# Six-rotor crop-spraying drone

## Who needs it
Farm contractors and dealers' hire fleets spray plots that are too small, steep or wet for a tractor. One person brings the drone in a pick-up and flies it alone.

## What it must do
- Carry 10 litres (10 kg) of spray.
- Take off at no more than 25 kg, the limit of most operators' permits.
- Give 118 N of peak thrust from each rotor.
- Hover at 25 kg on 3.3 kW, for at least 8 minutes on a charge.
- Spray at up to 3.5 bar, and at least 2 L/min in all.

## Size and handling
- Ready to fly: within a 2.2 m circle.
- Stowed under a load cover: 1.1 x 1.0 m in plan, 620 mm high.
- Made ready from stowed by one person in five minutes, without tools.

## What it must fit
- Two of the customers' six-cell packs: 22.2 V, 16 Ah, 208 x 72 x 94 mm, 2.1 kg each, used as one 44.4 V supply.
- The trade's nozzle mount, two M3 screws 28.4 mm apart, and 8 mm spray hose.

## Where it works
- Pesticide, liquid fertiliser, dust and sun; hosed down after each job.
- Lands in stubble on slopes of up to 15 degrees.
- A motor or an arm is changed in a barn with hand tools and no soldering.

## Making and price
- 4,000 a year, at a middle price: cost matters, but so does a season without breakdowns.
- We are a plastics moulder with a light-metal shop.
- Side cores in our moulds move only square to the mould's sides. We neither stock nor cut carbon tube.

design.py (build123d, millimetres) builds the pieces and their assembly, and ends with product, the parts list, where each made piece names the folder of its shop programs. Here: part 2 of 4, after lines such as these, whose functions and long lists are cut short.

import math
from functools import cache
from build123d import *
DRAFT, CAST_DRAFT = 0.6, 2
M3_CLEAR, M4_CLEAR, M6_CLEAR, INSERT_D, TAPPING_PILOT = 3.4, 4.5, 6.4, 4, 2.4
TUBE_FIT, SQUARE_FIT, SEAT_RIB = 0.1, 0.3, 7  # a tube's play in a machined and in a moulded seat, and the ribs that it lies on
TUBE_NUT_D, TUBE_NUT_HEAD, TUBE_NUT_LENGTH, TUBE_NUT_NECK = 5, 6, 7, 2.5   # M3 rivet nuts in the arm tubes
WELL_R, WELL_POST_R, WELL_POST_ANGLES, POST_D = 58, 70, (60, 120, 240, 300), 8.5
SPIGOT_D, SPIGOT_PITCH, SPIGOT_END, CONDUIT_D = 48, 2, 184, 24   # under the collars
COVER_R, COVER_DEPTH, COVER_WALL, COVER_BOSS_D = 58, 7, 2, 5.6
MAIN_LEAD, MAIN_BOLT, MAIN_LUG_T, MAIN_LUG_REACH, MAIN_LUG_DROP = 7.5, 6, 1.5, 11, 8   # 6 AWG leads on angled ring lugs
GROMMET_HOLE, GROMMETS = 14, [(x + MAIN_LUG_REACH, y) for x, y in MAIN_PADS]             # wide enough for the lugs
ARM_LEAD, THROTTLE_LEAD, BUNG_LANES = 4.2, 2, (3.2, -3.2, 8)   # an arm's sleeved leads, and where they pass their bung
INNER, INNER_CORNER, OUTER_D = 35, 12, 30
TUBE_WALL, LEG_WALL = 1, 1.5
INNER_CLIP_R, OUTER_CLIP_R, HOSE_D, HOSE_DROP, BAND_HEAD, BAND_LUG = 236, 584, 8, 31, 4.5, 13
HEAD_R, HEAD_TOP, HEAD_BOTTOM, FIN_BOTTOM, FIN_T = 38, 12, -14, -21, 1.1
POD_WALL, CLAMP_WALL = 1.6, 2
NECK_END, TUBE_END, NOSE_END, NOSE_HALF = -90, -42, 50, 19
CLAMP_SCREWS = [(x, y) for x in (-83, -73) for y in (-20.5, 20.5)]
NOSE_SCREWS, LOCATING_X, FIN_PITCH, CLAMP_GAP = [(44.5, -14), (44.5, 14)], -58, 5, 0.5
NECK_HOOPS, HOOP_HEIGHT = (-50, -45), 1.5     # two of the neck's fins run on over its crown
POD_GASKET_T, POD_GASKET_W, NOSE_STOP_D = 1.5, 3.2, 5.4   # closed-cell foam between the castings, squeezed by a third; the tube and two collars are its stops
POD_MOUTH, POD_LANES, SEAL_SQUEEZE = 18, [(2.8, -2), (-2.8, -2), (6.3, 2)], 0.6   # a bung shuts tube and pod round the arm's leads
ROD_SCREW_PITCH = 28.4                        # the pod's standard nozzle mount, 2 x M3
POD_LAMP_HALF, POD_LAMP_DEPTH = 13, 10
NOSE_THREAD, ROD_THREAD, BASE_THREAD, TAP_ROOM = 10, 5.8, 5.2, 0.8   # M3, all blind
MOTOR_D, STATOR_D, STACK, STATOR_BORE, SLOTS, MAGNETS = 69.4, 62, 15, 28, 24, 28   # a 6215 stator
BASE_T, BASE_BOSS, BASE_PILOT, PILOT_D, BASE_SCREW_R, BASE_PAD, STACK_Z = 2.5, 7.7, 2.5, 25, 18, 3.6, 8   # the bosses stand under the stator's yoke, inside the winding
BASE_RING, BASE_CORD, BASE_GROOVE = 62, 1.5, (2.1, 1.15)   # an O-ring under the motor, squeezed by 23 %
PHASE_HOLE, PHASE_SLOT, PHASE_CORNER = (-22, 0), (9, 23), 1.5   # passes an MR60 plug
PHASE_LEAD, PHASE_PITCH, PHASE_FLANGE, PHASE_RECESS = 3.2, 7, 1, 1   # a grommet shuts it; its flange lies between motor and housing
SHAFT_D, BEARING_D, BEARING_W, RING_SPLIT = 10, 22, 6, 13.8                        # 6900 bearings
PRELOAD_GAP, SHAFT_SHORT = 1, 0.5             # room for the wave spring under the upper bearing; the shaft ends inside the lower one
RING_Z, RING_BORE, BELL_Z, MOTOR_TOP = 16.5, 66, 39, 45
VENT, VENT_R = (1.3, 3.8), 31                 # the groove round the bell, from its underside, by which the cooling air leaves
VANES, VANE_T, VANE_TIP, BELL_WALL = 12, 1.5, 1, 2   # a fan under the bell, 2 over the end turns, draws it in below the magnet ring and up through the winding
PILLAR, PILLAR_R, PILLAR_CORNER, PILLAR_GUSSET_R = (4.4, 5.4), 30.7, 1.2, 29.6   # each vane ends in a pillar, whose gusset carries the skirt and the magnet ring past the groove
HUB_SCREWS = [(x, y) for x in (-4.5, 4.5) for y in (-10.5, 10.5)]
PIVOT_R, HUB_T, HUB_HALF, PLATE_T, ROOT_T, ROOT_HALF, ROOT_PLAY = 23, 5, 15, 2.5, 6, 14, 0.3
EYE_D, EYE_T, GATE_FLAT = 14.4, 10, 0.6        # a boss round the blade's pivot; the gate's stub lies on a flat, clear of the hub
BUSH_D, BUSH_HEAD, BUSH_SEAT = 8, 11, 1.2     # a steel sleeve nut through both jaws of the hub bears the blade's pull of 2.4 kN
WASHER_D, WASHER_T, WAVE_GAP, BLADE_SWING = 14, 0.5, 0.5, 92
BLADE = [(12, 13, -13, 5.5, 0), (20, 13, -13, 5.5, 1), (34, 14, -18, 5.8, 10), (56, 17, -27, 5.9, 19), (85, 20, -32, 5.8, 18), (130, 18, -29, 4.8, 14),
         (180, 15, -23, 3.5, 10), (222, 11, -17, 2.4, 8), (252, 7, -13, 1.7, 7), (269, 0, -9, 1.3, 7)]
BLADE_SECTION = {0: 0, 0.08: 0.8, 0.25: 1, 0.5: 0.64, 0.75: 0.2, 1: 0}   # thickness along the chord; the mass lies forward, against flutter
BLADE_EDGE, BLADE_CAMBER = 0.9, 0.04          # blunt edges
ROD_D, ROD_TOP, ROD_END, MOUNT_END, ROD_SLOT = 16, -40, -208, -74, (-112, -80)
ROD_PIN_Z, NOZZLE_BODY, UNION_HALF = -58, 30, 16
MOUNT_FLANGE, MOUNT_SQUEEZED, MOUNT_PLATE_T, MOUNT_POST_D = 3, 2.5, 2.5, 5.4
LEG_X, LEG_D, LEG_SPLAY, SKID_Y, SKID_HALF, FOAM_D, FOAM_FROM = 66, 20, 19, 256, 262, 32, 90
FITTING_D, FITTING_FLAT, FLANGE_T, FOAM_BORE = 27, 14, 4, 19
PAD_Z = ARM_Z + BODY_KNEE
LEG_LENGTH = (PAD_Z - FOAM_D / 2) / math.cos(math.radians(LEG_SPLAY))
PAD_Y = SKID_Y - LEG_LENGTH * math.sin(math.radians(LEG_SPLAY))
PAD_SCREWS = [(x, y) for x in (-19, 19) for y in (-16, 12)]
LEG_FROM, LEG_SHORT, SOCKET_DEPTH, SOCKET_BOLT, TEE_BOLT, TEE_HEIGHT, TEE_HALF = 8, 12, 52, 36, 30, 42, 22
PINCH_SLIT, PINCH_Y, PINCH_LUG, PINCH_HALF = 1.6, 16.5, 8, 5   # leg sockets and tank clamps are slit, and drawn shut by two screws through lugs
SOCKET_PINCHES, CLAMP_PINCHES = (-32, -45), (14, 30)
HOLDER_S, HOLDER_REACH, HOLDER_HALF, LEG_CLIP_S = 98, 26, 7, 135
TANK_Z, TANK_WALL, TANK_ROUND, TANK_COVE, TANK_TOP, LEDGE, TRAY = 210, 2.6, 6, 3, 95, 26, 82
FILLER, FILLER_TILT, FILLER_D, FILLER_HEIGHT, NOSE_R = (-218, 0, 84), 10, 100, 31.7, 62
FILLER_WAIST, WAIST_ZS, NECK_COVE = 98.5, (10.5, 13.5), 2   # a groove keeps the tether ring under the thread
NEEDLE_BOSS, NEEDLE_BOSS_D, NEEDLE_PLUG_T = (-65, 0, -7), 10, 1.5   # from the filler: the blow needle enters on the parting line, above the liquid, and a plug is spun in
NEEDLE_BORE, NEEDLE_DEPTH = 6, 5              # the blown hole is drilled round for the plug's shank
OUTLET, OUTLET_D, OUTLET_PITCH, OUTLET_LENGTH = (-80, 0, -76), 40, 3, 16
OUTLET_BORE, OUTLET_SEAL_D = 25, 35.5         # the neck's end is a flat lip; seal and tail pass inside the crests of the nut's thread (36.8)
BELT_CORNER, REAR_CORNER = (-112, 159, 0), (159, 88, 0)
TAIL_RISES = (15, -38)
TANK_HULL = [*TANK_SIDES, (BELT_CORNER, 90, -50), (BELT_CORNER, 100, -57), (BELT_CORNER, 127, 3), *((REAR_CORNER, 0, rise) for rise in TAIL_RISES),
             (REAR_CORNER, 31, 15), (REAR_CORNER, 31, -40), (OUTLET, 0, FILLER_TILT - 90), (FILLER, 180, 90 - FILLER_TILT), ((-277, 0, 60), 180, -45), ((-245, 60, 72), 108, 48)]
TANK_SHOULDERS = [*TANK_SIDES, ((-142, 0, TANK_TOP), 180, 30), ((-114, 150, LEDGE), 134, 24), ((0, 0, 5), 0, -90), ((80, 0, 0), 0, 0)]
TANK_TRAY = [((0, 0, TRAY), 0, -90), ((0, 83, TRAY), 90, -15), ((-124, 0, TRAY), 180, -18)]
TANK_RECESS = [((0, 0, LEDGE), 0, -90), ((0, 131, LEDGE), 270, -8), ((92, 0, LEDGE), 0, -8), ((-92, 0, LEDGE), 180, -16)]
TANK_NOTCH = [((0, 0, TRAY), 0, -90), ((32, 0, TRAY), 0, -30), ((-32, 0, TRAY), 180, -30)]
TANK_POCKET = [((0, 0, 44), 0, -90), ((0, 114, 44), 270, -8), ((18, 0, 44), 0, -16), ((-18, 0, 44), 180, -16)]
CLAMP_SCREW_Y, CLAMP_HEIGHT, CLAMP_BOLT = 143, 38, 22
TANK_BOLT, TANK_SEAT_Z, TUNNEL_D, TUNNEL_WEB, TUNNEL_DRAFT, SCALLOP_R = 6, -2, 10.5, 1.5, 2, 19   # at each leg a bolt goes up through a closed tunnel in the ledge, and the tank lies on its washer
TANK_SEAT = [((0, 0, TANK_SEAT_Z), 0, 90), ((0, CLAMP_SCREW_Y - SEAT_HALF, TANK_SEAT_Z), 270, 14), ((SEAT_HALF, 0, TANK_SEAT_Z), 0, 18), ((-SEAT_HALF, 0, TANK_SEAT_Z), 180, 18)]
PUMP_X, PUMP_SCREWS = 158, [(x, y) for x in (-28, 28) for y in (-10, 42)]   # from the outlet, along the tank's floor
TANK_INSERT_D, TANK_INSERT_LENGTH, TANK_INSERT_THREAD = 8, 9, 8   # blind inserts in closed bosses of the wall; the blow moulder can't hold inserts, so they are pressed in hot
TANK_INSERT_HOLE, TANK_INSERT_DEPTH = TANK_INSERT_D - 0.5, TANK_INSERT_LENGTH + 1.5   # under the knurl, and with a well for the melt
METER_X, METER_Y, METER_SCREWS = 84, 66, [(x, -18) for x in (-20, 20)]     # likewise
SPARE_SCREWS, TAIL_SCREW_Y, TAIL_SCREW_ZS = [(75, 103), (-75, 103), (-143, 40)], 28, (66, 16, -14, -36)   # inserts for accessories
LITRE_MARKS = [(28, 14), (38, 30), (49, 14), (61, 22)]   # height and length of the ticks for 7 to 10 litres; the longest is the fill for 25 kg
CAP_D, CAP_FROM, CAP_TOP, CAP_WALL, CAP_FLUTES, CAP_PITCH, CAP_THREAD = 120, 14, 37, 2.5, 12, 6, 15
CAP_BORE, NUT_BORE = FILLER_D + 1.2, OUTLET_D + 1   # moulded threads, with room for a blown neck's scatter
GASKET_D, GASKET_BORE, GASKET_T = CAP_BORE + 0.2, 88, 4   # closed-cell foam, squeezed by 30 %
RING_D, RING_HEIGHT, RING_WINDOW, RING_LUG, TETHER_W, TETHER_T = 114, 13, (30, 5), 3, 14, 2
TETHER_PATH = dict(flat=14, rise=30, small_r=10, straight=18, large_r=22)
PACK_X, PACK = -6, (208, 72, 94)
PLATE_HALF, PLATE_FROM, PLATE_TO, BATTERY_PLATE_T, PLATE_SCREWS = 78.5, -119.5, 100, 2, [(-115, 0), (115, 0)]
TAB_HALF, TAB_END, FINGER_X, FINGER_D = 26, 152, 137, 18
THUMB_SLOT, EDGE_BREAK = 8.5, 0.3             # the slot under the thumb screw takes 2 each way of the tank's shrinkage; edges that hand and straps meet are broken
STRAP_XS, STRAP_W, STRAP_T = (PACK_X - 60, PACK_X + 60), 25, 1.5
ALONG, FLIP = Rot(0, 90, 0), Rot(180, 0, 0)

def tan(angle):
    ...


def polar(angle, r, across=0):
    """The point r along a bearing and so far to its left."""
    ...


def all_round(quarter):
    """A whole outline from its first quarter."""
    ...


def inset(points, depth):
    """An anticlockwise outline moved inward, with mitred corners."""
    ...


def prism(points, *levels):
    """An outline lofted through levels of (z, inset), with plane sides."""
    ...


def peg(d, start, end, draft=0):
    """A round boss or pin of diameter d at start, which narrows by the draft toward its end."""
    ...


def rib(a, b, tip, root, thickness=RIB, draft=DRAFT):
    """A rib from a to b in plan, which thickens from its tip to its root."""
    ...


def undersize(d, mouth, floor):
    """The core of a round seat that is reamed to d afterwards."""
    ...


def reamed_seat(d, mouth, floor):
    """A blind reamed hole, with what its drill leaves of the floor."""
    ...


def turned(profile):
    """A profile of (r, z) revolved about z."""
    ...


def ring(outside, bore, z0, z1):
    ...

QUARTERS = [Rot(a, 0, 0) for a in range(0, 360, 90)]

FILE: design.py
def band_hole(beyond=0):
    """For a screw across a slit at x = 0: clear on its head's side, a pilot on the other."""
    return peg(3.1, (BAND_HEAD + beyond, 0, 0), (0, 0, 0)) + peg(TAPPING_PILOT, (0, 0, 0), (BAND_HEAD - BAND_LUG, 0, 0))


def hose_clip(section):
    """A band round a tube, drawn shut by a screw, with an eye for the hose below; z runs along the tube, -y is down."""
    with BuildPart() as clip:
        with BuildSketch():
            add(offset(section, 1.6, mode=Mode.PRIVATE))
            with Locations((0, -HOSE_DROP / 2)):
                Rectangle(9, HOSE_DROP)
            with Locations((BAND_HEAD, 9 - HOSE_DROP)):
                Rectangle(BAND_LUG, 6.4, align=(Align.MAX, Align.CENTER))
            with Locations((0, -HOSE_DROP)):
                Circle(HOSE_D / 2 + 1.9)
                Circle(HOSE_D / 2 + 0.2, mode=Mode.SUBTRACT)
            add(section, mode=Mode.SUBTRACT)
            with Locations((0, -HOSE_DROP / 2)):
                Rectangle(1.2, HOSE_DROP, mode=Mode.SUBTRACT)
        extrude(amount=3, both=True)
        add(Pos(0, 9 - HOSE_DROP) * band_hole(), mode=Mode.SUBTRACT)
    return clip.part


def make_inner_hose_clip():
    with BuildSketch() as section:
        RectangleRounded(INNER, INNER, INNER_CORNER)
    return hose_clip(section.sketch)


def make_outer_hose_clip():
    with BuildSketch() as section:
        Circle(OUTER_D / 2)
    return hose_clip(section.sketch)


def make_leg_hose_clip():
    with BuildSketch() as section:
        Circle(LEG_D / 2)
    return hose_clip(section.sketch)


# ---- Pod
ROD_SCREWS = [(0, side * ROD_SCREW_PITCH / 2) for side in (1, -1)]
BASE_SCREWS = [polar(a, BASE_SCREW_R) for a in range(45, 360, 90)]
POD_SIDE = [(TUBE_END + 0.5, -19), (-19, -32), (22, -NOSE_HALF - 8), (NOSE_END, 1 - NOSE_HALF)]
POD_PLAN = [*POD_SIDE, *((x, -y) for x, y in POD_SIDE[::-1])]


def pod_tray(depth, height):
    """The pod's head, so far inside its skin, from z = 0 to height."""
    draft = CAST_DRAFT + bool(depth)
    with BuildPart() as tray:
        add([peg(2 * (HEAD_R - depth), (0, 0, 0), (0, 0, height), draft), prism(POD_PLAN, (0, depth), (height, depth + abs(height) * tan(draft)))])
    return tray.part


def pod_half(height):
    """What housing and heat sink have in common: a tray and half of the tube clamp, above (height > 0) or below z = 0."""
    way, r, crown, mouth = math.copysign(1, height), OUTER_D / 2, OUTER_D / 2 + CLAMP_WALL, POD_MOUTH / 2

    def fin(x):   # beside the clamp above, and all round it below
        levels = ((0, 1, 22), (11.5, 0.7, 21.6) if way > 0 else (FIN_BOTTOM, FIN_T / 2, 15))
        return Solid.make_loft([Wire.make_polygon([(x + dx, y, z) for dx, y in all_round([(t, w)])]) for z, t, w in levels], ruled=True)

    with BuildPart() as half:
        add(ALONG * turned([(0, NECK_END), (r, NECK_END), (crown, NECK_END + 0.5), (crown, TUBE_END + 2.4), (0, TUBE_END + 3.4)]))
        split(bisect_by=Plane.XY, keep=Keep.TOP if way > 0 else Keep.BOTTOM)
        add([pod_tray(0, height), rib((NECK_END + 1, 0), (TUBE_END + 2, 0), way * 3, 0, 2 * crown + 10, CAST_DRAFT),
             *(peg(9, (x, y, 0), (x, y, way * 7), CAST_DRAFT) for x, y in CLAMP_SCREWS),
             *(fin(x) for x in range(-65, TUBE_END - 2, FIN_PITCH))])
        add(pod_tray(POD_WALL, height - way * POD_WALL), mode=Mode.SUBTRACT)
        add([peg(9, (*p, height - way), (*p, 0), CAST_DRAFT) for p in NOSE_SCREWS])
        add(ALONG * turned([(0, NECK_END - 1), (r, NECK_END - 1), (r, TUBE_END), (mouth, TUBE_END + 0.4), (mouth, TUBE_END + 5), (0, TUBE_END + 5)]), mode=Mode.SUBTRACT)
        split(bisect_by=Plane.XY.offset(way * CLAMP_GAP), keep=Keep.TOP if way > 0 else Keep.BOTTOM)
    return half.part


def phase_slot(grow, start, end, draft=0):
    """The slot for the phase plug, grown by so much all round at z = start; it narrows by the draft toward its end."""
    with BuildPart() as slot:
        with BuildSketch(Plane.XY.offset(start)):
            with Locations(PHASE_HOLE):
                RectangleRounded(*(size + 2 * grow for size in PHASE_SLOT), PHASE_CORNER + grow)
        extrude(amount=end - start, taper=draft)
    return slot.part


def grommet_recess():
    return phase_slot(PHASE_FLANGE + 0.4, HEAD_TOP, HEAD_TOP - PHASE_RECESS, 5)


def pilot_dish(grow):
    """A closed dish in the housing's roof, grown by a wall for its outside. It centres the motor, and shuts the bearing and the turning shaft screw off from the leads."""
    r, step, floor = PILOT_D / 2 + grow, HEAD_TOP - BASE_PILOT - 0.5 - grow, HEAD_TOP - BASE_PILOT - 4 - grow
    return turned([(0, HEAD_TOP), (r + 0.25, HEAD_TOP), (r + 0.05, step), (8.5 + 0.4 * grow, step), (4.5 + 0.4 * grow, floor), (0, floor)])


def make_pod_housing():
    crown, roof, pad = OUTER_D / 2 + CLAMP_WALL, HEAD_TOP - POD_WALL / 2, HEAD_TOP - BASE_PAD
    with BuildPart() as hoop:
        add(ALONG * turned([(crown - 1, -0.9), (crown + HOOP_HEIGHT, -0.6), (crown + HOOP_HEIGHT, 0.6), (crown - 1, 0.9)]))
        split(bisect_by=Plane.XY.offset(8))
    with BuildPart() as housing:
        add([pod_half(HEAD_TOP), peg(8, (LOCATING_X, 0, crown - 1.5), (LOCATING_X, 0, crown + 0.5), 3), *(Pos(x, 0) * hoop.part for x in NECK_HOOPS)])
        add([pilot_dish(POD_WALL), phase_slot(PHASE_FLANGE + 2, roof, HEAD_TOP - PHASE_RECESS - POD_WALL, 5), *(peg(8.4, (*p, roof), (*p, pad), 5) for p in BASE_SCREWS)])
        add([pilot_dish(0), grommet_recess(), phase_slot(0.15, pad, HEAD_TOP, 2)], mode=Mode.SUBTRACT)
        add([*(peg(M3_CLEAR - 0.1, (*p, HEAD_TOP), (*p, 0), -1.5) for p in NOSE_SCREWS + BASE_SCREWS), *(peg(M3_CLEAR - 0.1, (*p, 0), (*p, 7), -1.5) for p in CLAMP_SCREWS)], mode=Mode.SUBTRACT)
        with Locations((LOCATING_X, 0)):
            Hole(M3_CLEAR / 2)
    return housing.part


def make_pod_gasket():
    """It runs round the pod's rim and its nose screws, and its two ends press on the bung."""
    with BuildPart() as gasket:
        with BuildSketch():
            Circle(HEAD_R)
            Polygon(*POD_PLAN, align=None)
            with BuildSketch(mode=Mode.SUBTRACT):
                Circle(HEAD_R - POD_GASKET_W)
                Polygon(*inset(POD_PLAN, POD_GASKET_W), align=None)
                with Locations((TUBE_END, 0)):
                    Rectangle(4 * POD_GASKET_W, POD_MOUTH)
                with Locations(*NOSE_SCREWS):
                    Circle(NOSE_STOP_D / 2 + 2, mode=Mode.SUBTRACT)
            with Locations(*NOSE_SCREWS):
                Circle(NOSE_STOP_D / 2, mode=Mode.SUBTRACT)
        extrude(amount=POD_GASKET_T)
    return gasket.part


def make_pod_bung():
    """z = 0 is the tube's end. Its foot is pressed into the tube, and the pod's halves close on its neck."""
    foot, neck = (OUTER_D - 2 * TUBE_WALL + SEAL_SQUEEZE) / 2, (POD_MOUTH + SEAL_SQUEEZE) / 2
    with BuildPart() as bung:
        add(turned([(0, -2.5), (foot - 0.6, -2.5), (foot, -1.8), (foot, 0), (neck, 0), (neck, 3.5), (0, 3.5)]))
        for (y, z), d in zip(POD_LANES, (ARM_LEAD, ARM_LEAD, THROTTLE_LEAD)):
            with Locations((-z, y)):
                Hole(d / 2)
    return bung.part


def make_phase_grommet():
    """z = 0 is the floor of its recess. It is slit from one end through its holes, to be laid round the leads; the slot squeezes the slit shut."""
    flange = 1.25 * PHASE_RECESS
    with BuildPart() as grommet:
        add([phase_slot(PHASE_FLANGE, 0, flange), phase_slot(SEAL_SQUEEZE / 2, flange, PHASE_RECESS + BASE_T + 0.5, 1)])
        with Locations(PHASE_HOLE):
            with GridLocations(0, PHASE_PITCH, 1, 3):
                Hole(PHASE_LEAD / 2)
    return grommet.part


def lamp_window():
    return rib((NOSE_END - 4, 0), (NOSE_END + 1, 0), -POD_LAMP_DEPTH, 0, 2 * POD_LAMP_HALF - 12, CAST_DRAFT)


@cache
def heat_sink_casting():
    with BuildPart() as fins:
        add([rib((x, -HEAD_R), (x, HEAD_R), FIN_BOTTOM, HEAD_BOTTOM + 1, FIN_T, CAST_DRAFT) for x in range(-35, NOSE_END - 4, FIN_PITCH)])
        add(rib((TUBE_END, 0), (NOSE_END, 0), FIN_BOTTOM, HEAD_BOTTOM + 1, 1.5, CAST_DRAFT))
        add(pod_tray(0.3, FIN_BOTTOM - 1), mode=Mode.INTERSECT)
    with BuildPart() as sink:
        add([pod_half(HEAD_BOTTOM), fins.part, *(rib((-FIN_PITCH, y), (FIN_PITCH, y), FIN_BOTTOM, HEAD_BOTTOM + 1, 6.5, CAST_DRAFT) for _, y in ROD_SCREWS)])
        add(lamp_window(), mode=Mode.SUBTRACT)
        add([peg(NOSE_STOP_D, (*p, -CLAMP_GAP), (*p, CLAMP_GAP), 3) for p in NOSE_SCREWS])
    return sink.part


def blind_m3(mouth, way, thread):
    """A blind tapped hole along z, with the drill's point."""
    full = Vector(mouth) + (0, 0, way * (thread + TAP_ROOM))
    return peg(3, mouth, Vector(mouth) + (0, 0, way * thread)) + peg(2.5, mouth, full) + peg(2.5, full, full + (0, 0, way * 0.7), 59)


def make_pod_heat_sink():
    with BuildPart() as sink:
        add(heat_sink_casting())
        with Locations(*CLAMP_SCREWS):
            Hole(3 / 2)   # M3
        add([*(blind_m3((*p, CLAMP_GAP), -1, NOSE_THREAD) for p in NOSE_SCREWS), *(blind_m3((*p, FIN_BOTTOM), 1, ROD_THREAD) for p in ROD_SCREWS)], mode=Mode.SUBTRACT)
    return sink.part


TOWER = STACK_Z + STACK
SEAT_D, JOURNAL_D = BEARING_D + 0.02, SHAFT_D + 0.01   # H7 and m5: the lower outer ring is bonded, the upper one floats on its wave spring
UPPER_SEAT = BEARING_W + PRELOAD_GAP
BASE_PROFILE = [(SEAT_D / 2 + 0.4, -BASE_PILOT), (PILOT_D / 2, -BASE_PILOT), (PILOT_D / 2, 0), (MOTOR_D / 2, 0), (MOTOR_D / 2, BASE_T), (16.2, BASE_T), (16, STACK_Z),
                (STATOR_BORE / 2, STACK_Z), (STATOR_BORE / 2, TOWER - 0.5), (STATOR_BORE / 2 - 0.5, TOWER), (SEAT_D / 2 + 0.4, TOWER), (SEAT_D / 2, TOWER - 0.4),
                (SEAT_D / 2, TOWER - UPPER_SEAT), (9.5, TOWER - UPPER_SEAT), (9.5, BEARING_W - BASE_PILOT), (SEAT_D / 2, BEARING_W - BASE_PILOT), (SEAT_D / 2, 0.4 - BASE_PILOT)]


def base_bosses():
    return [peg(6.4, (*p, BASE_T), (*p, BASE_BOSS), 3) for p in BASE_SCREWS]


def base_cores():
    """The slot for the phase plug and the O-ring's groove, which are cast."""
    r, (width, depth) = BASE_RING / 2, BASE_GROOVE
    return [phase_slot(0.1, -1, BASE_T + 1, 2), turned([(r - 0.2, -1), (r + width + 0.2, -1), (r + width, depth), (r, depth)])]


def make_motor_base():
    with BuildPart() as base:
        add([turned(BASE_PROFILE), *base_bosses()])
        add([*base_cores(), *(blind_m3((*p, 0), 1, BASE_THREAD) for p in BASE_SCREWS)], mode=Mode.SUBTRACT)
    return base.part


BELL_T, BELL_HUB = MOTOR_TOP - BELL_Z, BELL_Z - HEAD_TOP - TOWER
SHAFT_HEAD, SHAFT_HEAD_T, HUB_PILOT = 13, 1.5, 2   # the shaft's head stands out of the bell and centres the propeller
BELL_BORE, BELL_SPIGOT, BELL_SKIRT = SHAFT_D - 0.03, RING_BORE - 0.04, 3.4
BELL_HOLES = [*HUB_SCREWS, *((y, x) for x, y in HUB_SCREWS)]


def bell_pillars():
    """The vanes' outer ends. Their undersides slope down into the skirt at 45 degrees, clear of the end turns."""
    roof, foot = BELL_T - BELL_WALL, -BELL_SKIRT / 2
    with BuildPart() as pillars:
        with BuildSketch(-Plane.XY.offset(roof)):
            with PolarLocations(PILLAR_R, VANES):
                RectangleRounded(*PILLAR, PILLAR_CORNER)
        extrude(amount=roof - foot, taper=CAST_DRAFT)
        add(peg(2 * (PILLAR_GUSSET_R + VANE_TIP - foot), (0, 0, foot), (0, 0, VANE_TIP), 45), mode=Mode.SUBTRACT)
    return pillars.part


def bell_form(stock=0):
    """The bell and its fan, with so much stock in its bore, on the end of its hub, on the spigot for the magnet ring, and on its rim and top."""
    bore, spigot, rim, top = BELL_BORE / 2 - stock, BELL_SPIGOT / 2 + stock, MOTOR_D / 2 + stock, BELL_T + stock
    seat, roof, draft = BELL_T - SHAFT_HEAD_T, BELL_T - BELL_WALL, stock / 3
    with BuildPart() as bell:
        add(turned([(bore, -BELL_HUB - stock), (6.7, -BELL_HUB - stock), (6.8, -0.5), (14.2, -0.5), (14.4, roof), (VENT_R + 0.5, roof), (VENT_R + 0.8, -BELL_SKIRT), (spigot - draft, -BELL_SKIRT),
                    (spigot, -stock), (rim + draft, -stock), (rim, top - 0.8), (rim - 0.8, top), (SHAFT_HEAD / 2 + 0.2, top),
                    (SHAFT_HEAD / 2 + 0.1, seat), (SHAFT_D / 2 + 0.5, seat), (bore - stock, seat - 0.5 - 2 * stock)]))
        add([rib(polar(a, 13.5), polar(a, VENT_R + 1.5), VANE_TIP, roof + 0.5, VANE_T, CAST_DRAFT) for a in range(0, 360, 360 // VANES)])
        add(bell_pillars())
    return bell.part


def make_motor_bell():
    with BuildPart() as bell:
        add(bell_form())
        add(ring(MOTOR_D + 1, 2 * VENT_R, *VENT), mode=Mode.SUBTRACT)
        with Locations(*BELL_HOLES):
            Hole(3 / 2)   # M3
    return bell.part


SHAFT_LENGTH, SHAFT_THREAD = MOTOR_TOP - HEAD_TOP + BASE_PILOT + HUB_PILOT - SHAFT_SHORT, 13
SHAFT_NECK = SHAFT_LENGTH - SHAFT_HEAD_T - HUB_PILOT


def make_motor_shaft():
    r, neck = JOURNAL_D / 2, SHAFT_NECK
    with BuildPart() as shaft:
        add(turned([(0, SHAFT_THREAD + 1), (1.65, SHAFT_THREAD), (1.65, SHAFT_THREAD - 3), (2, SHAFT_THREAD - 3), (2, 0), (r - 0.5, 0), (r, 0.5), (r, neck), (SHAFT_HEAD / 2, neck),
                    (SHAFT_HEAD / 2, SHAFT_LENGTH), (0, SHAFT_LENGTH)]))
    return shaft.part


BRIDGE_TOP = HUB_T + WASHER_T + EYE_T + WAVE_GAP
PLATE_TOP = BRIDGE_TOP + PLATE_T
HUB_PLAN, HUB_CORNER = all_round([(PIVOT_R + 10, 7.5), (10, HUB_HALF)]), 5


def hub_plan():
    with BuildSketch() as plan:
        Polygon(*HUB_PLAN, align=None)
        fillet(plan.vertices(), HUB_CORNER)
    return plan.sketch


def hub_casting():
    """The lower jaw; the bridge between the blades is their stop."""
    with BuildPart() as hub:
        extrude(hub_plan(), amount=HUB_T, taper=CAST_DRAFT)
        with BuildSketch(Plane.XY.offset(HUB_T)):
            RectangleRounded(2 * (PIVOT_R - ROOT_HALF - ROOT_PLAY), 2 * HUB_HALF - 1.6, 2)
        extrude(amount=BRIDGE_TOP - HUB_T, taper=1)
        add([peg(SHAFT_HEAD + 0.05, (0, 0, 0), (0, 0, BRIDGE_TOP), -1.5), peg(SHAFT_HEAD + 0.9, (0, 0, 0), (0, 0, 0.5), 45),
             *(peg(M3_CLEAR - 0.1, (*p, 0), (*p, BRIDGE_TOP), -1.5) for p in HUB_SCREWS),
             *(peg(BUSH_HEAD + 0.6, (x, 0, 0), (x, 0, BUSH_SEAT), 5) for x in (PIVOT_R, -PIVOT_R))], mode=Mode.SUBTRACT)
    return hub.part


def make_propeller_hub():
    with BuildPart() as hub:
        add(hub_casting())
        with Locations((PIVOT_R, 0), (-PIVOT_R, 0)):
            Hole(BUSH_D / 2)   # reamed
    return hub.part


def make_hub_plate():
    with BuildPart() as plate:
        with BuildSketch():
            add(hub_plan())
            with Locations(*HUB_SCREWS):
                Circle(3.2 / 2, mode=Mode.SUBTRACT)
            with Locations((PIVOT_R, 0), (-PIVOT_R, 0)):
                Circle(BUSH_D / 2 + 0.05, mode=Mode.SUBTRACT)
        extrude(amount=PLATE_T)
    return plate.part


def camber_line(station, hand, u):
    """The point of a blade's mean line at the share u of its chord."""
    x, lead, trail, _, pitch = station
    y = lead + (trail - lead) * u
    return Vector(x, hand * y, y * tan(pitch) + 4 * u * (1 - u) * BLADE_CAMBER * (lead - trail) * min(pitch / 7, 1))


def blade(hand):
    """hand is 1 for a rotor that turns anticlockwise, -1 for its mirror image."""
    shares = list(BLADE_SECTION)
    sections = []
    for station in BLADE:
        upper, lower = ([camber_line(station, hand, u) + Vector(0, 0, way * (BLADE_EDGE + (station[3] - BLADE_EDGE) * f) / 2) for u, f in BLADE_SECTION.items()] for way in (1, -1))
        sections.append(Wire([Edge.make_spline(upper, parameters=shares), Edge.make_line(upper[-1], lower[-1]),
                              Edge.make_spline(lower[::-1], parameters=[1 - u for u in shares[::-1]]), Edge.make_line(lower[0], upper[0])]))
    with BuildPart() as part:
        with BuildSketch():
            with Locations((5, 0)):
                SlotOverall(2 * ROOT_HALF + 10, 2 * ROOT_HALF)
            split(bisect_by=Plane.YZ.offset(GATE_FLAT - ROOT_HALF))
        extrude(amount=ROOT_T / 2, both=True, taper=1)
        add([Solid.make_loft(sections), *(peg(EYE_D, (0, 0, 0), (0, 0, z), 1) for z in (EYE_T / 2, -EYE_T / 2))])
        Hole((BUSH_D + 0.2) / 2)
    return part.part


def make_blade_ccw():
    return blade(1)


def make_blade_cw():
    return blade(-1)


# ---- Drop rods
def mount_plan():
    with BuildSketch() as plan:
        Circle(15)
        SlotOverall(ROD_SCREW_PITCH + 10, 14, rotation=90)
    return plan.sketch


def make_rod_mount():
    """The rubber root that lets a rod give when it is struck; z = 0 is the pod's underside."""
    end, top = MOUNT_END - FIN_BOTTOM, ROD_TOP - FIN_BOTTOM
    with BuildPart() as mount:
        extrude(mount_plan(), amount=-MOUNT_FLANGE)
        add(turned([(0, -1), (11.2, -1), (11, end + 8), (9.5, end), (0, end)]))
        add([peg(ROD_D - 0.5, (0, 0, end), (0, 0, top)), peg(13, (0, 0, 0), (0, 0, top + 4), 2)], mode=Mode.SUBTRACT)
        with Locations(*ROD_SCREWS):
            Hole(MOUNT_POST_D / 2)
        with Locations(Pos(0, 0, ROD_PIN_Z - FIN_BOTTOM) * Rot(0, 90, 0)):
            Hole(3.2 / 2)
    return mount.part


def make_mount_plate():
    """Holds the rubber flange all round; its two posts stop on the pod, so that the screws tighten on solid nylon."""
    with BuildPart() as plate:
        extrude(mount_plan(), amount=-MOUNT_PLATE_T)
        add([peg(MOUNT_POST_D, (*p, 0), (*p, MOUNT_SQUEEZED), 1) for p in ROD_SCREWS])
        Hole(22.6 / 2)
        with Locations(*ROD_SCREWS):
            Hole(3.2 / 2)
    return plate.part


def make_drop_rod():
    """z = 0 is the lower end; the hose goes in by the slot."""
    with BuildPart() as rod:
        add(ring(ROD_D, ROD_D - 2 * TUBE_WALL, 0, ROD_TOP - ROD_END))
        with BuildSketch(Plane.YZ):
            with Locations((0, sum(ROD_SLOT) / 2 - ROD_END)):
                SlotCenterToCenter(ROD_SLOT[1] - ROD_SLOT[0] - 10, 10, rotation=90)
        extrude(amount=-ROD_D, mode=Mode.SUBTRACT)
        with Locations(Pos(0, 0, ROD_PIN_Z - ROD_END) * Rot(0, 90, 0)):
            Hole(3.2 / 2)
    return rod.part


# ---- Landing gear
SPLAY, LEG_BORE = Rot(LEG_SPLAY, 0, 0), LEG_D + TUBE_FIT
CLAMP_S = (PAD_Z - TANK_Z - LEDGE) / math.cos(math.radians(LEG_SPLAY))
CLAMP_Y = PAD_Y + CLAMP_S * math.sin(math.radians(LEG_SPLAY))


def leg_foot(plan, way, length, bolt):
    """A level flange and a boss along the leg (z), with flats for a cross bolt; way is 1 if the boss rises from the flange."""
    lean = Vector(0, 0, way * FLANGE_T / math.cos(math.radians(LEG_SPLAY)))
    faces = [Wire.make_polygon([(SPLAY.inverse() * Pos(x, y)).position + shift for x, y in inset(plan, depth)]) for shift, depth in ((Vector(), 0), (lean, 0.2))]
    with BuildPart() as foot:
        add([peg(FITTING_D + 0.6, (0, 0, -way * 8), (0, 0, way * length), DRAFT), rib((-FITTING_FLAT, 0), (FITTING_FLAT, 0), way * (bolt + 6), -way * 8, 9)])
        split(bisect_by=Plane(SPLAY.inverse()), keep=Keep.TOP if way > 0 else Keep.BOTTOM)
        add(Solid.make_loft(faces, ruled=True))
        with Locations(Pos(0, 0, way * bolt) * Rot(0, 90, 0)):
            Hole(M4_CLEAR / 2)
    return foot.part


def pinch_lugs(heights):
    """A pair of lugs on the outer side of a boss at each height, each drawn toward its own side."""
    with BuildPart() as lugs:
        with BuildSketch(Plane.YZ):
            with Locations(*(((PINCH_Y + LEG_D / 2) / 2, z) for z in heights)):
                SlotCenterToCenter(PINCH_Y - LEG_D / 2, PINCH_LUG)
        extrude(amount=PINCH_HALF, both=True, taper=1.5)
    return lugs.part


def pinch_slit(heights, mouth):
    """It begins beyond the first lug and widens toward the boss's mouth."""
    return rib((0, LEG_D / 2 - 2), (0, PINCH_Y + PINCH_LUG), heights[0] - math.copysign(12, mouth), mouth + math.copysign(1, mouth), PINCH_SLIT)


def pinch_cuts(heights, mouth):
    return [pinch_slit(heights, mouth), *(peg(M3_CLEAR, (-FITTING_FLAT, PINCH_Y, z), (FITTING_FLAT, PINCH_Y, z)) for z in heights)]


def leg_socket_moulding():
    with BuildPart() as socket:
        add(leg_foot([(-24, -21), (24, -21), (24, 17), (-24, 17)], -1, SOCKET_DEPTH, SOCKET_BOLT))
        add(pinch_lugs(SOCKET_PINCHES))
        add(pinch_cuts(SOCKET_PINCHES, -SOCKET_DEPTH), mode=Mode.SUBTRACT)
        add([undersize(LEG_BORE, (0, 0, -SOCKET_DEPTH), (0, 0, -LEG_FROM)), peg(17.4, (0, 0, -LEG_FROM - 1), (0, 0, 10), -DRAFT)], mode=Mode.SUBTRACT)
    return socket.part


def make_leg_socket():
    with BuildPart() as socket:
        add(leg_socket_moulding())
        add(reamed_seat(LEG_BORE, (0, 0, -SOCKET_DEPTH), (0, 0, -LEG_FROM)), mode=Mode.SUBTRACT)
        with Locations(*(SPLAY.inverse() * Pos(*p) for p in PAD_SCREWS)):
            Hole(M3_CLEAR / 2, 8)
    return socket.part


CLAMP_HOLE, GUSSET_X, GUSSET_T = (0, CLAMP_SCREW_Y - CLAMP_Y), 6.7, 2.4   # the tank bolt's nut lies between two gussets, which keep it from turning

def tank_clamp_moulding():
    heel = CLAMP_HOLE[1] - 10
    with BuildPart() as clamp:
        add(leg_foot([(-10, heel), (10, heel), (15, -4), (15, 4), (-15, 4), (-15, -4)], 1, CLAMP_HEIGHT, CLAMP_BOLT))
        with BuildPart():   # two gussets
            add([rib((x, heel + 3), (x, -9), CLAMP_HEIGHT, -10, GUSSET_T) for x in (-GUSSET_X, GUSSET_X)])
            split(bisect_by=Plane(SPLAY.inverse()).offset(1))
            split(bisect_by=Plane((0, -11, CLAMP_HEIGHT - 2), z_dir=(0, -0.25, 1)), keep=Keep.BOTTOM)
        add(pinch_lugs(CLAMP_PINCHES))
        add([undersize(LEG_BORE, (0, 0, CLAMP_HEIGHT), (0, 0, -10)), *pinch_cuts(CLAMP_PINCHES, CLAMP_HEIGHT)], mode=Mode.SUBTRACT)
    return clamp.part


def make_tank_clamp():
    with BuildPart() as clamp:
        add(tank_clamp_moulding())
        Hole(LEG_BORE / 2)   # reamed
        with Locations(SPLAY.inverse() * Pos(*CLAMP_HOLE, FLANGE_T)):
            Hole(M6_CLEAR / 2, 8)
    return clamp.part


def make_leg():
    """z = 0 is at the body's pad."""
    with BuildPart() as leg:
        add(ring(LEG_D, LEG_D - 2 * LEG_WALL, LEG_SHORT - LEG_LENGTH, -LEG_FROM))
        with Locations(*(Pos(0, 0, -s) * Rot(0, 90, 0) for s in (SOCKET_BOLT, CLAMP_S - CLAMP_BOLT)), Pos(0, 0, TEE_BOLT - LEG_LENGTH) * QUARTERS[1]):
            Hole(4.2 / 2)
    return leg.part


def make_skid():
    with BuildPart() as skid:
        with BuildSketch(Plane.YZ):
            Circle(LEG_D / 2)
            Circle(LEG_D / 2 - TUBE_WALL, mode=Mode.SUBTRACT)
        extrude(amount=SKID_HALF - 3, both=True)
        with Locations(*(Pos(x, 0, 0) * QUARTERS[1] for x in (-LEG_X, LEG_X))):
            Hole(4.2 / 2)
    return skid.part


def tee_cores():
    """The three cores of a tee: the skid's from both ends, and the leg's."""
    return [*(undersize(LEG_BORE, (way * (TEE_HALF + 1), 0, 0), (0, 0, 0)) for way in (1, -1)),
            undersize(LEG_BORE, (0, 0, TEE_HEIGHT + 1), (0, 0, LEG_SHORT)) + peg(17, (0, 0, LEG_SHORT + 1), (0, 0, 4), 2)]


def skid_tee_moulding():
    with BuildPart() as tee:
        add([peg(FITTING_D, (-TEE_HALF, 0, 0), (TEE_HALF, 0, 0)), peg(FITTING_D - 0.6, (0, 0, 0), (0, 0, TEE_HEIGHT))])
        add([peg(11, (0, 0, z), (0, way * FITTING_FLAT, z), 3) for z in (0, TEE_BOLT) for way in (1, -1)])
        add(tee_cores(), mode=Mode.SUBTRACT)
        with Locations(*(Pos(0, 0, z) * QUARTERS[1] for z in (0, TEE_BOLT))):
            Hole(M4_CLEAR / 2)
    return tee.part


def make_skid_tee():
    with BuildPart() as tee:
        add(skid_tee_moulding())
        add([peg(LEG_BORE, (-TEE_HALF, 0, 0), (TEE_HALF, 0, 0)), reamed_seat(LEG_BORE, (0, 0, TEE_HEIGHT), (0, 0, LEG_SHORT))], mode=Mode.SUBTRACT)
    return tee.part


def make_skid_sleeve():
    return ring(FOAM_D, FOAM_BORE, 0, SKID_HALF - 3 - FOAM_FROM)


def make_skid_plug():
    bore = LEG_D / 2 - TUBE_WALL
    return turned([(0, 3), (FOAM_D / 2 - 3, 3), (FOAM_D / 2 - 1, 1.5), (FOAM_D / 2 - 1, 0), (bore + 0.25, 0), (bore + 0.25, -11), (bore - 0.7, -13), (bore - 3, -13), (bore - 3.3, 0), (0, 0)])


QS10, QS10_PIN, HOLDER_WALL = (16, 32), 8, 2.4   # the shell of a QS10 plug
HOLDER_SCREWS = [Pos(x, 0) * Rot(0, 0, 90) for x in (-16.5, HOLDER_REACH + QS10[0] / 2 + HOLDER_WALL + 4.6)]


def make_plug_holder():
    """Two slit bands, each drawn shut by a screw: one round a rear leg, the other round the battery socket."""
    first, second = (screw.position.X for screw in HOLDER_SCREWS)
    with BuildPart() as holder:
        with BuildSketch():
            Circle(LEG_D / 2 + HOLDER_WALL)
            with Locations((HOLDER_REACH, 0)):
                RectangleRounded(QS10[0] + 2 * HOLDER_WALL, QS10[1] + 2 * HOLDER_WALL, 1 + HOLDER_WALL)
            with Locations((HOLDER_REACH / 2 + 2, 0)):
                Rectangle(HOLDER_REACH - 14, 4)
            with Locations((first + 1.2, 0), (second - 1.2, 0)):
                Rectangle(9, 2 * BAND_HEAD)
            Circle(LEG_D / 2, mode=Mode.SUBTRACT)
            with Locations((HOLDER_REACH, 0)):
                RectangleRounded(*QS10, 1, mode=Mode.SUBTRACT)
            with Locations((first, 0), (second, 0)):
                Rectangle(16, 1.6, mode=Mode.SUBTRACT)
        extrude(amount=HOLDER_HALF, taper=DRAFT)
        mirror(about=Plane.XY)
        add([screw * peg(6, (-3, 0, 0), (BAND_HEAD - BAND_LUG, 0, 0)) for screw in HOLDER_SCREWS])
        add([screw * band_hole() for screw in HOLDER_SCREWS], mode=Mode.SUBTRACT)
    return holder.part


# ---- Tank
NECK = Pos(*FILLER) * Rot(0, -FILLER_TILT, 0)
SUMP = Pos(*OUTLET) * Rot(0, -FILLER_TILT, 0)
NEEDLE = NECK * Pos(*NEEDLE_BOSS) * Rot(0, -90, 0)
TANK_BOLTS = [Pos(x, y, TANK_SEAT_Z) for x in (LEG_X, -LEG_X) for y in (CLAMP_SCREW_Y, -CLAMP_SCREW_Y)]
TUNNEL_LENGTH = LEDGE - TANK_SEAT_Z
PLATE_NUTS = [Pos(x, y, TRAY) for x, y in PLATE_SCREWS]
SPARE_NUTS = [Pos(x, side * y, TANK_TOP) for x, y in SPARE_SCREWS for side in (1, -1)]
PUMP_NUTS = [SUMP * Pos(PUMP_X + x, y) * Rot(180, 0, 0) for x, y in PUMP_SCREWS]
METER_NUTS = [SUMP * Pos(METER_X + x, METER_Y + y) * FLIP for x, y in METER_SCREWS]


def on_tail(y, z):
    """A place on the tank's two rear faces, with z outward."""
    rise = TAIL_RISES[z < 0]
    return Pos(REAR_CORNER[0] - z * tan(rise), y, z) * Rot(0, 90 - rise, 0)


TAIL_NUTS = [on_tail(y, z) for z in TAIL_SCREW_ZS for y in (TAIL_SCREW_Y, -TAIL_SCREW_Y)]
TANK_INSERTS = PLATE_NUTS + PUMP_NUTS + METER_NUTS + SPARE_NUTS + TAIL_NUTS


def faceted(facets, depth, sides=(1, -1), stock=None):
    """What lies behind all the facets, so far inside them."""
    with BuildPart() as block:
        add(stock or Solid.make_box(700, 500, 400, Plane((-350, -250, -200))))
        for (x, y, z), bearing, rise in facets:
            for side in sides if bearing % 180 else sides[:1]:
                normal = Vector(1, 0, 0).rotate(Axis.Y, -rise).rotate(Axis.Z, side * bearing)
                split(bisect_by=Plane(Vector(x, side * y, z) - normal * depth, z_dir=normal), keep=Keep.BOTTOM)
    return block.part


@cache
def tank_kernel():
    """The tank without its rounded edges: its skin lies TANK_ROUND outside this."""
    with BuildPart() as nose:
        with BuildSketch(Plane.XY.offset(-150)):
            with Locations((FILLER[0], 0)):
                Circle(NOSE_R - TANK_ROUND)
            Polygon(*(Vector(FILLER[0], 0) + polar(a, NOSE_R - TANK_ROUND, t) for a, t in ((135, 0), (225, 0), (225, 300))),
                    (300, -250), (300, 250), Vector(FILLER[0], 0) + polar(135, NOSE_R - TANK_ROUND, -300), align=None)
        extrude(amount=300)
    hollows = [faceted(TANK_TRAY, -TANK_ROUND), faceted(TANK_NOTCH, -TANK_ROUND), *(faceted(f, -TANK_ROUND, (side,)) for f in (TANK_RECESS, TANK_POCKET) for side in (1, -1))]
    seats = [faceted(TANK_SEAT, -TANK_ROUND, (side,)) for side in (1, -1)]
    seats = [Pos(x, 0) * s.chamfer(TANK_COVE + 3.5, None, [e for e in s.edges() if abs(e.center().Y) < 240 and e.center().Z > -190]) for s in seats for x in (LEG_X, -LEG_X)]
    with BuildPart() as kernel:
        add([faceted(TANK_HULL, TANK_ROUND, stock=nose.part), faceted(TANK_SHOULDERS, TANK_ROUND)])
        add([h.chamfer(TANK_COVE + 3.5, None, [e for e in h.edges() if e.center().X < 340 and abs(e.center().Y) < 240 and e.center().Z < 190]) for h in hollows], mode=Mode.SUBTRACT)
        add(seats, mode=Mode.SUBTRACT)
    return kernel.part


def tank_neck(d, length, depth, waist=None):
    """A neck that rises from z = 0 out of a cove, so far inside its skin."""
    r, toe, step = d / 2 - depth, d / 2 + NECK_COVE, (d - (waist or d)) / 2
    low, high = (z + way * depth * tan(22.5) for z, way in zip(WAIST_ZS, (-1, 1)))
    groove = [(r, low - step), (r - step, low), (r - step, high), (r, high + step)] if waist else []
    with BuildPart() as neck:
        with BuildSketch(Plane.XZ):
            with BuildLine():
                Polyline((r, NECK_COVE), *groove, (r, length), (0, length), (0, -depth - 2), (toe, -depth - 2), (toe, -depth))
                RadiusArc((toe, -depth), (r, NECK_COVE), NECK_COVE + depth)
            make_face()
        revolve(axis=Axis.Z)
    return neck.part


def insert_boss(depth):
    """The room of an insert under z = 0, so far inside the tank's skin."""
    with BuildPart() as boss:
        add(peg(TANK_INSERT_HOLE + 2 * depth, (0, 0, 0), (0, 0, -TANK_INSERT_DEPTH - depth)))
        fillet(boss.edges().sort_by(Axis.Z)[0], 1 + depth)
    return boss.part


def tunnel_pins(depth):
    """The room of the two pins that form a bolt's tunnel, so far inside the tank's skin. They press the two walls into one web, which is drilled through."""
    reach, gap = TUNNEL_LENGTH / 2 + 1, max(TUNNEL_WEB / 2 - depth, 0)
    mouth = TUNNEL_D + 2 * depth + 2 * reach * tan(TUNNEL_DRAFT)
    return [peg(mouth, (0, 0, TUNNEL_LENGTH / 2 + way * reach), (0, 0, TUNNEL_LENGTH / 2 + way * gap), TUNNEL_DRAFT) for way in (-1, 1)]


def scallop(depth):
    """Room for a clamp's foot on the ledge, so far inside the tank's skin. It leans with the mould's draw."""
    with BuildPart() as room:
        add(Pos(0, 0, TUNNEL_LENGTH) * Rot(0, -FILLER_TILT, 0) * peg(2 * (SCALLOP_R + depth), (0, 0, -SCALLOP_R), (0, 0, TANK_TOP)))
        split(bisect_by=Plane.XY.offset(TUNNEL_LENGTH - depth))
        fillet(room.faces().sort_by(Axis.Z)[0].edges(), TANK_COVE + depth)
    return room.part


@cache
def tank_form(depth, beyond=0):
    """The tank so far inside its skin, with a filler neck and a needle's boss that run on beyond their ends."""
    with BuildPart() as form:
        add(tank_kernel())
        offset(amount=TANK_ROUND - depth, kind=Kind.ARC)
        add([NECK * tank_neck(FILLER_D, FILLER_HEIGHT + beyond, depth, FILLER_WAIST), SUMP * FLIP * tank_neck(OUTLET_D, OUTLET_LENGTH - depth, depth),
             NEEDLE * peg(NEEDLE_BOSS_D - 2 * depth, (0, 0, -NEEDLE_BOSS_D), (0, 0, beyond))])
        for x in STRAP_XS:   # channels for the straps
            floor = [(x - 13, -72), (x + 13, -72), (x + 13, 72), (x - 13, 72)]
            add(prism(floor, (TRAY - 2.2 - depth, -0.2 * depth), (TRAY + 0.2 - depth, -6.5 - 0.2 * depth)), mode=Mode.SUBTRACT)
        add([bolt * scallop(depth) for bolt in TANK_BOLTS], mode=Mode.SUBTRACT)
        add([bolt * pin for bolt in TANK_BOLTS for pin in tunnel_pins(depth)], mode=Mode.SUBTRACT)
        add([place * insert_boss(depth) for place in TANK_INSERTS], mode=Mode.SUBTRACT)
        add([on_tail(0, z) * prism(all_round([(0.3, length / 2)]), (-0.5 - depth, -0.3 * depth), (0.5 - depth, -1.5 - 0.3 * depth)) for z, length in LITRE_MARKS], mode=Mode.SUBTRACT)
    return form.part


@cache
def make_tank():
    with BuildPart() as tank:
        add(tank_form(0))
        add(tank_form(TANK_WALL, 1), mode=Mode.SUBTRACT)
        add([SUMP * peg(OUTLET_BORE, (0, 0, -OUTLET_LENGTH), (0, 0, 0)), *(bolt * peg(TUNNEL_D, (0, 0, 0), (0, 0, TUNNEL_LENGTH)) for bolt in TANK_BOLTS),
             NEEDLE * peg(NEEDLE_BORE, (0, 0, -NEEDLE_DEPTH), (0, 0, 1))], mode=Mode.SUBTRACT)
    return tank.part


def make_filler_cap():
    """z = 0 is the tank's deck. The thread is on an inner skirt; the fluted outer one is the grip."""
    r, roof = CAP_D / 2, CAP_TOP - CAP_WALL
    with BuildPart() as cap:
        with BuildSketch(Plane.XY.offset(CAP_FROM)):
            Circle(r)
            with PolarLocations(r + 28.5, CAP_FLUTES, start_angle=180 / CAP_FLUTES):
                Circle(30, mode=Mode.SUBTRACT)
        extrude(amount=CAP_TOP - CAP_FROM, taper=1.5)
        add([turned([(CAP_BORE / 2 + 2.2, CAP_FROM), (r - 3.8, CAP_FROM), (r - 4.4, roof), (CAP_BORE / 2 + 2.6, roof)]),
             turned([(0, CAP_FROM), (CAP_BORE / 2 + 0.6, CAP_FROM), (CAP_BORE / 2, roof - CAP_THREAD), (CAP_BORE / 2, roof), (0, roof)])], mode=Mode.SUBTRACT)
        with BuildSketch(Plane.XY.offset(CAP_TOP)):   # three sunk panels
            Circle(47)
            Circle(21, mode=Mode.SUBTRACT)
            with PolarLocations(35, 3, start_angle=60):
                Rectangle(40, 18, mode=Mode.SUBTRACT)
        extrude(amount=-0.8, mode=Mode.SUBTRACT)
        add(peg(20, (0, 0, roof), (0, 0, roof - 3), 2))
        Hole(12 / 2)   # M12 x 1.5 for the breather
    return cap.part


def make_cap_gasket():
    return ring(GASKET_D, GASKET_BORE, 0, GASKET_T)


TETHER_X = -(TETHER_PATH["flat"] + (TETHER_PATH["small_r"] + TETHER_PATH["large_r"]) * math.sin(math.radians(TETHER_PATH["rise"]))
             + TETHER_PATH["straight"] * math.cos(math.radians(TETHER_PATH["rise"])) + TETHER_PATH["large_r"])
TETHER_SCREW_Z, TETHER_EYE, RING_FORK = 6, 7, TETHER_W / 2 + RING_LUG + 0.2


def ring_pins(side):
    """The window and the bolt hole on one side of the tether ring."""
    with BuildPart() as pins:
        with BuildSketch(Plane.XZ.offset(-side * (RING_D / 2 - 6))):
            with Locations((0, TETHER_SCREW_Z)):
                SlotOverall(*RING_WINDOW)
        extrude(amount=-side * RING_D / 2)
        add(peg(3.2, (TETHER_X, side * (TETHER_W / 2 - 1), TETHER_SCREW_Z), (TETHER_X, side * RING_D, TETHER_SCREW_Z)))
    return pins.part


def make_tether_ring():
    """A slit band, sprung over the neck's thread into its waist and shut by the bolt through the tether's eye."""
    r, lip = RING_D / 2, FILLER_WAIST / 2
    with BuildPart() as collar:
        add(turned([(r - 2.4, 0), (r, 0), (r - 0.4, RING_HEIGHT), (lip, RING_HEIGHT), (lip, RING_HEIGHT - 2), (r - 2.7, RING_HEIGHT - 2)]))
        add([rib((TETHER_X - 4.5, y), (2 - r, y), RING_HEIGHT - 2, 0, RING_LUG - 0.1) for y in (RING_FORK - RING_LUG / 2, RING_LUG / 2 - RING_FORK)])
        add([rib((-r - 1, 0), (1 - lip, 0), -1, RING_HEIGHT + 1, 2), ring_pins(1), ring_pins(-1)], mode=Mode.SUBTRACT)
    return collar.part


def make_tether():
    path, z = TETHER_PATH, CAP_TOP + TETHER_T / 2
    with BuildPart() as tether:
        with BuildSketch(Plane.XZ):
            with BuildLine():
                eye = Line((0, z), (-path["flat"], z))
                up = JernArc(eye @ 1, eye % 1, path["small_r"], -path["rise"])
                run = Line(up @ 1, up @ 1 + (up % 1) * path["straight"])
                over = JernArc(run @ 1, run % 1, path["large_r"], 90 + path["rise"])
                Line(over @ 1, (TETHER_X, TETHER_SCREW_Z))
                offset(amount=TETHER_T / 2, kind=Kind.INTERSECTION)
            make_face()
            with Locations((TETHER_X, TETHER_SCREW_Z)):
                Circle(TETHER_EYE / 2)
                Circle(3.2 / 2, mode=Mode.SUBTRACT)
        extrude(amount=TETHER_W / 2, both=True)
        add(peg(24, (0, 0, CAP_TOP), (0, 0, CAP_TOP + TETHER_T)))
        add(peg(14.4, (0, 0, CAP_TOP - 1), (0, 0, CAP_TOP + 3)), mode=Mode.SUBTRACT)
    return tether.part


FILTER_FLANGE, TAIL_FLANGE, TAIL_D, TAIL_LENGTH, OUTLET_THREAD, G_QUARTER = 1.6, 2, 19, 8, 8, 13.2   # the elbow's thread is G1/4
OUTLET_FLOOR = -OUTLET_LENGTH - FILTER_FLANGE - TAIL_FLANGE
OUTLET_NUT_DEPTH = OUTLET_THREAD + FILTER_FLANGE + TAIL_FLANGE


def make_outlet_nut():
    """A union nut that draws tail and strainer against the tank's outlet; z = 0 is its floor, inside."""
    r, top = NUT_BORE / 2, OUTLET_NUT_DEPTH
    with BuildPart() as nut:
        add(turned([(TAIL_D / 2 + 0.3, 0), (r, 0), (r, top - 0.6), (r + 0.6, top), (r + 3, top), (r + 2.7, -3), (TAIL_D / 2 + 0.3, -3)]))
        with BuildSketch(Plane.XY.offset(top)):
            with PolarLocations(r + 3, 12):
                Rectangle(3, 2.6)
        extrude(amount=-top - 1, taper=1)
    return nut.part


STRAP_SLOT_Y = PACK[1] + STRAP_T / 2


def battery_plate_plan():
    with BuildSketch() as plan:
        Polygon((PLATE_FROM, -PLATE_HALF), (PLATE_TO, -PLATE_HALF), (PLATE_TO, -TAB_HALF - 4), (TAB_END, 8 - TAB_HALF), (TAB_END, TAB_HALF - 8), (PLATE_TO, TAB_HALF + 4), (PLATE_TO, PLATE_HALF), (PLATE_FROM, PLATE_HALF), align=None)
        fillet(plan.vertices(), 8)
        for side in (1, -1):
            with Locations(*((PACK_X + 16 * (k - 4.5), side * 32) for k in range(10))):
                SlotOverall(48, 5, rotation=side * 55, mode=Mode.SUBTRACT)
            with Locations(*((x, side * y) for x in (*STRAP_XS, PACK_X) for y in (STRAP_SLOT_Y, PACK[1] - 9))):
                SlotOverall(STRAP_W + 4, 3, mode=Mode.SUBTRACT)
        with Locations(*((x, 0) for x in (*STRAP_XS, PACK_X))):
            SlotOverall(STRAP_W + 4, 3, mode=Mode.SUBTRACT)
        with Locations(PLATE_SCREWS[0]):
            Circle(M4_CLEAR / 2, mode=Mode.SUBTRACT)
        with Locations(PLATE_SCREWS[1]):
            SlotOverall(THUMB_SLOT, M4_CLEAR, mode=Mode.SUBTRACT)
        with Locations((FINGER_X, 0)):
            Circle(FINGER_D / 2, mode=Mode.SUBTRACT)
    return plan.face()


def handled_rims(face):
    """The battery plate's finger hole, the outer row of strap slots on each side, and its outline."""
    middles = {rim: rim.bounding_box().center() for rim in face.inner_wires()}
    return [*(rim for rim, p in middles.items() if p.X > FINGER_X - 1 or abs(p.Y) > STRAP_SLOT_Y - 1), face.outer_wire()]


def make_battery_plate():
    with BuildPart() as plate:
        extrude(battery_plate_plan(), amount=BATTERY_PLATE_T, dir=(0, 0, 1))
        chamfer([edge for face in plate.faces().filter_by(Plane.XY) for rim in handled_rims(face) for edge in rim.edges()], EDGE_BREAK)
    return plate.part


# ---- Bought: fasteners and bearings
def screw(d, length, head, key):
    with BuildPart() as part:
        add(turned([(0, -length), (0.39 * d, -length), (d / 2, 0.12 * d - length), (d / 2, 0), *head, (0, head[-1][1])]))
        with BuildSketch(Plane.XY.offset(head[-1][1])):
            RegularPolygon(key / 2, 6, major_radius=False)
        extrude(amount=-0.55 * head[-1][1], mode=Mode.SUBTRACT)
    return part.part


def make_cap_screw(d, length):   # ISO 4762
    r, key = {3: (2.75, 2.5), 4: (3.5, 3), 5: (4.25, 4)}[d]
    return screw(d, length, [(r, 0), (r, 0.9 * d), (0.9 * r, d)], key)


def make_button_screw(d, length):   # ISO 7380
    r = {3: 2.85, 4: 3.8, 6: 5.25}[d]
    return screw(d, length, [(r, 0), (r, 0.08 * d), (0.9 * r, 0.22 * d), (0.42 * d, 0.55 * d)], 0.6 * d)


def make_tapping_screw(length):   # 2.9 mm
    with BuildPart() as part:
        add(turned([(0, -length), (0.3, -length), (1.45, 2.3 - length), (1.45, 0), (2.75, 0), (2.75, 1.4), (1.8, 2.4), (0, 2.4)]))
        with Locations((0, 0, 2.4)):
            Box(3, 0.7, 2.4, mode=Mode.SUBTRACT)
            Box(0.7, 3, 2.4, mode=Mode.SUBTRACT)
    return part.part


def make_lock_nut(d):   # ISO 10511
    flats, nut, whole = {3: (5.5, 2.4, 4), 4: (7, 3.2, 5), 5: (8, 4.7, 6.2), 6: (10, 5.2, 7)}[d]
    with BuildPart() as part:
        with BuildSketch():
            RegularPolygon(flats / 2, 6, major_radius=False)
        extrude(amount=nut)
        add(peg(0.94 * flats, (0, 0, nut), (0, 0, whole), 12))
        Hole(d / 2)
    return part.part


def bearing_rings():
    """The outer and the inner ring; the balls are drawn as a ridge on the inner one."""
    def track(play):
        r, middle = RING_SPLIT / 2 + play, BEARING_W / 2
        return [(r, 0), (r, middle - 1.5), (r + 1, middle - 0.5), (r + 1, middle + 0.5), (r, middle + 1.5), (r, BEARING_W)]

    def seat(r, way):
        return [(r + way * 0.3, BEARING_W), (r, BEARING_W - 0.3), (r, 0.3), (r + way * 0.3, 0)]

    return turned(track(0.02) + seat(BEARING_D / 2, -1)), turned(track(0) + seat(SHAFT_D / 2, 1))


def make_tank_insert():   # drawn at the root of its knurl, whose crests stand 0.25 into the melted wall
    r, end = TANK_INSERT_HOLE / 2 + 0.04, -TANK_INSERT_LENGTH
    return turned([(2, 0), (r, 0), (r, end + 1), (r - 1, end), (0, end), (0, -TANK_INSERT_THREAD), (2, -TANK_INSERT_THREAD)])


def make_needle_plug():   # as welded
    r, shank = NEEDLE_BOSS_D / 2, NEEDLE_BORE / 2
    return turned([(0, -3), (shank - 0.3, -3), (shank, -2.5), (shank, 0), (r, 0), (r - 0.5, NEEDLE_PLUG_T), (0, NEEDLE_PLUG_T)])


def make_tube_nut():   # countersunk M3 rivet nut as set, bulged behind the wall; z = 0 is the tube's face
    r = TUBE_NUT_D / 2
    return turned([(1.9, -0.3), (r + 0.2, -0.3), (r, -0.5), (r, -TUBE_WALL - 0.25), (r + 0.9, -TUBE_WALL - 0.7), (r, -TUBE_NUT_NECK), (r, -TUBE_NUT_LENGTH), (1.5, -TUBE_NUT_LENGTH),
                   (1.5, -TUBE_NUT_NECK), (1.9, -TUBE_NUT_NECK)])


def make_blade_bush():   # z = 0 is the hub's underside; the knurl under the head is drawn as a plain band
    r, knurl = BUSH_D / 2, BUSH_D / 2 + 0.02
    return turned([(2, 0.2), (BUSH_HEAD / 2, 0.2), (BUSH_HEAD / 2, BUSH_SEAT), (knurl, BUSH_SEAT), (knurl, HUB_T - 0.5), (r, HUB_T), (r, PLATE_TOP - 0.3), (r - 0.3, PLATE_TOP), (2, PLATE_TOP)])


def make_thumb_screw():   # DIN 653 M4 x 8
    return turned([(0, -8), (1.6, -8), (2, -7.5), (2, 0), (8, 0), (8, 3), (7.5, 3.5), (0, 3.5)])


def make_lead_bung():
    """Shuts an arm's conduit toward the well; its bead is squeezed by 1 mm."""
    mouth, r = WELL_R - 2, CONDUIT_D / 2 - 0.3
    with BuildPart() as bung:
        add(ALONG * turned([(0, mouth - 2), (r + 1.5, mouth - 2), (r + 1.5, mouth), (r - 0.2, mouth), (r - 0.2, mouth + 3),
                            (r + 0.9, mouth + 4), (r + 0.9, mouth + 6), (r - 1, mouth + 10), (0, mouth + 10)]))
        add([peg(d, (mouth - 2, y, 0), (mouth + 10, y, 0)) for y, d in zip(BUNG_LANES, (ARM_LEAD, ARM_LEAD, THROTTLE_LEAD))], mode=Mode.SUBTRACT)
    return bung.part


def make_grommet():
    r, inner = GROMMET_HOLE / 2, MAIN_LEAD / 2
    return turned([(inner, -1.5), (r + 2, -1.5), (r + 2, 0), (r, 0), (r, COVER_WALL), (r + 1.2, COVER_WALL), (r + 1.2, COVER_WALL + 1.5), (inner, COVER_WALL + 1.5)])


# ---- Bought: motor parts and electrics
TOOTH, YOKE_R, COIL_END, COIL_W, COIL_LENGTH = 2.4, 21.5, 3, 5.6, 6.6   # the end turns lie 1.5 or more from base and bell


def make_stator():
    with BuildPart() as stator:
        with BuildSketch():
            Circle(STATOR_D / 2)
            Circle(STATOR_D / 2 - 1.5, mode=Mode.SUBTRACT)
            with PolarLocations(STATOR_D / 2, SLOTS, start_angle=180 / SLOTS):
                Rectangle(5, 1.4, mode=Mode.SUBTRACT)
            with PolarLocations((YOKE_R + STATOR_D / 2) / 2 - 1, SLOTS):
                Rectangle(STATOR_D / 2 - YOKE_R, TOOTH)
            Circle(YOKE_R)
            Circle(STATOR_BORE / 2 + 0.02, mode=Mode.SUBTRACT)
        extrude(amount=STACK)
        add(peg(STATOR_BORE + 1, (0, 0, 0), (0, 0, 0.6), 45), mode=Mode.SUBTRACT)
    return stator.part


def make_winding():
    with BuildPart() as coil:
        with BuildSketch(Plane.YZ.offset(YOKE_R + 1.2)):
            with Locations((0, STACK / 2)):
                SlotOverall(STACK + 2 * COIL_END, COIL_W, rotation=90)
                Rectangle(TOOTH, STACK, mode=Mode.SUBTRACT)
        extrude(amount=COIL_LENGTH)
    with BuildPart() as winding:
        with PolarLocations(0, SLOTS):
            add(coil.part)
        add(ring(2 * YOKE_R + 10, 2 * YOKE_R + 3, 0.1 - COIL_END, -1.2))   # the phase links
    return winding.part
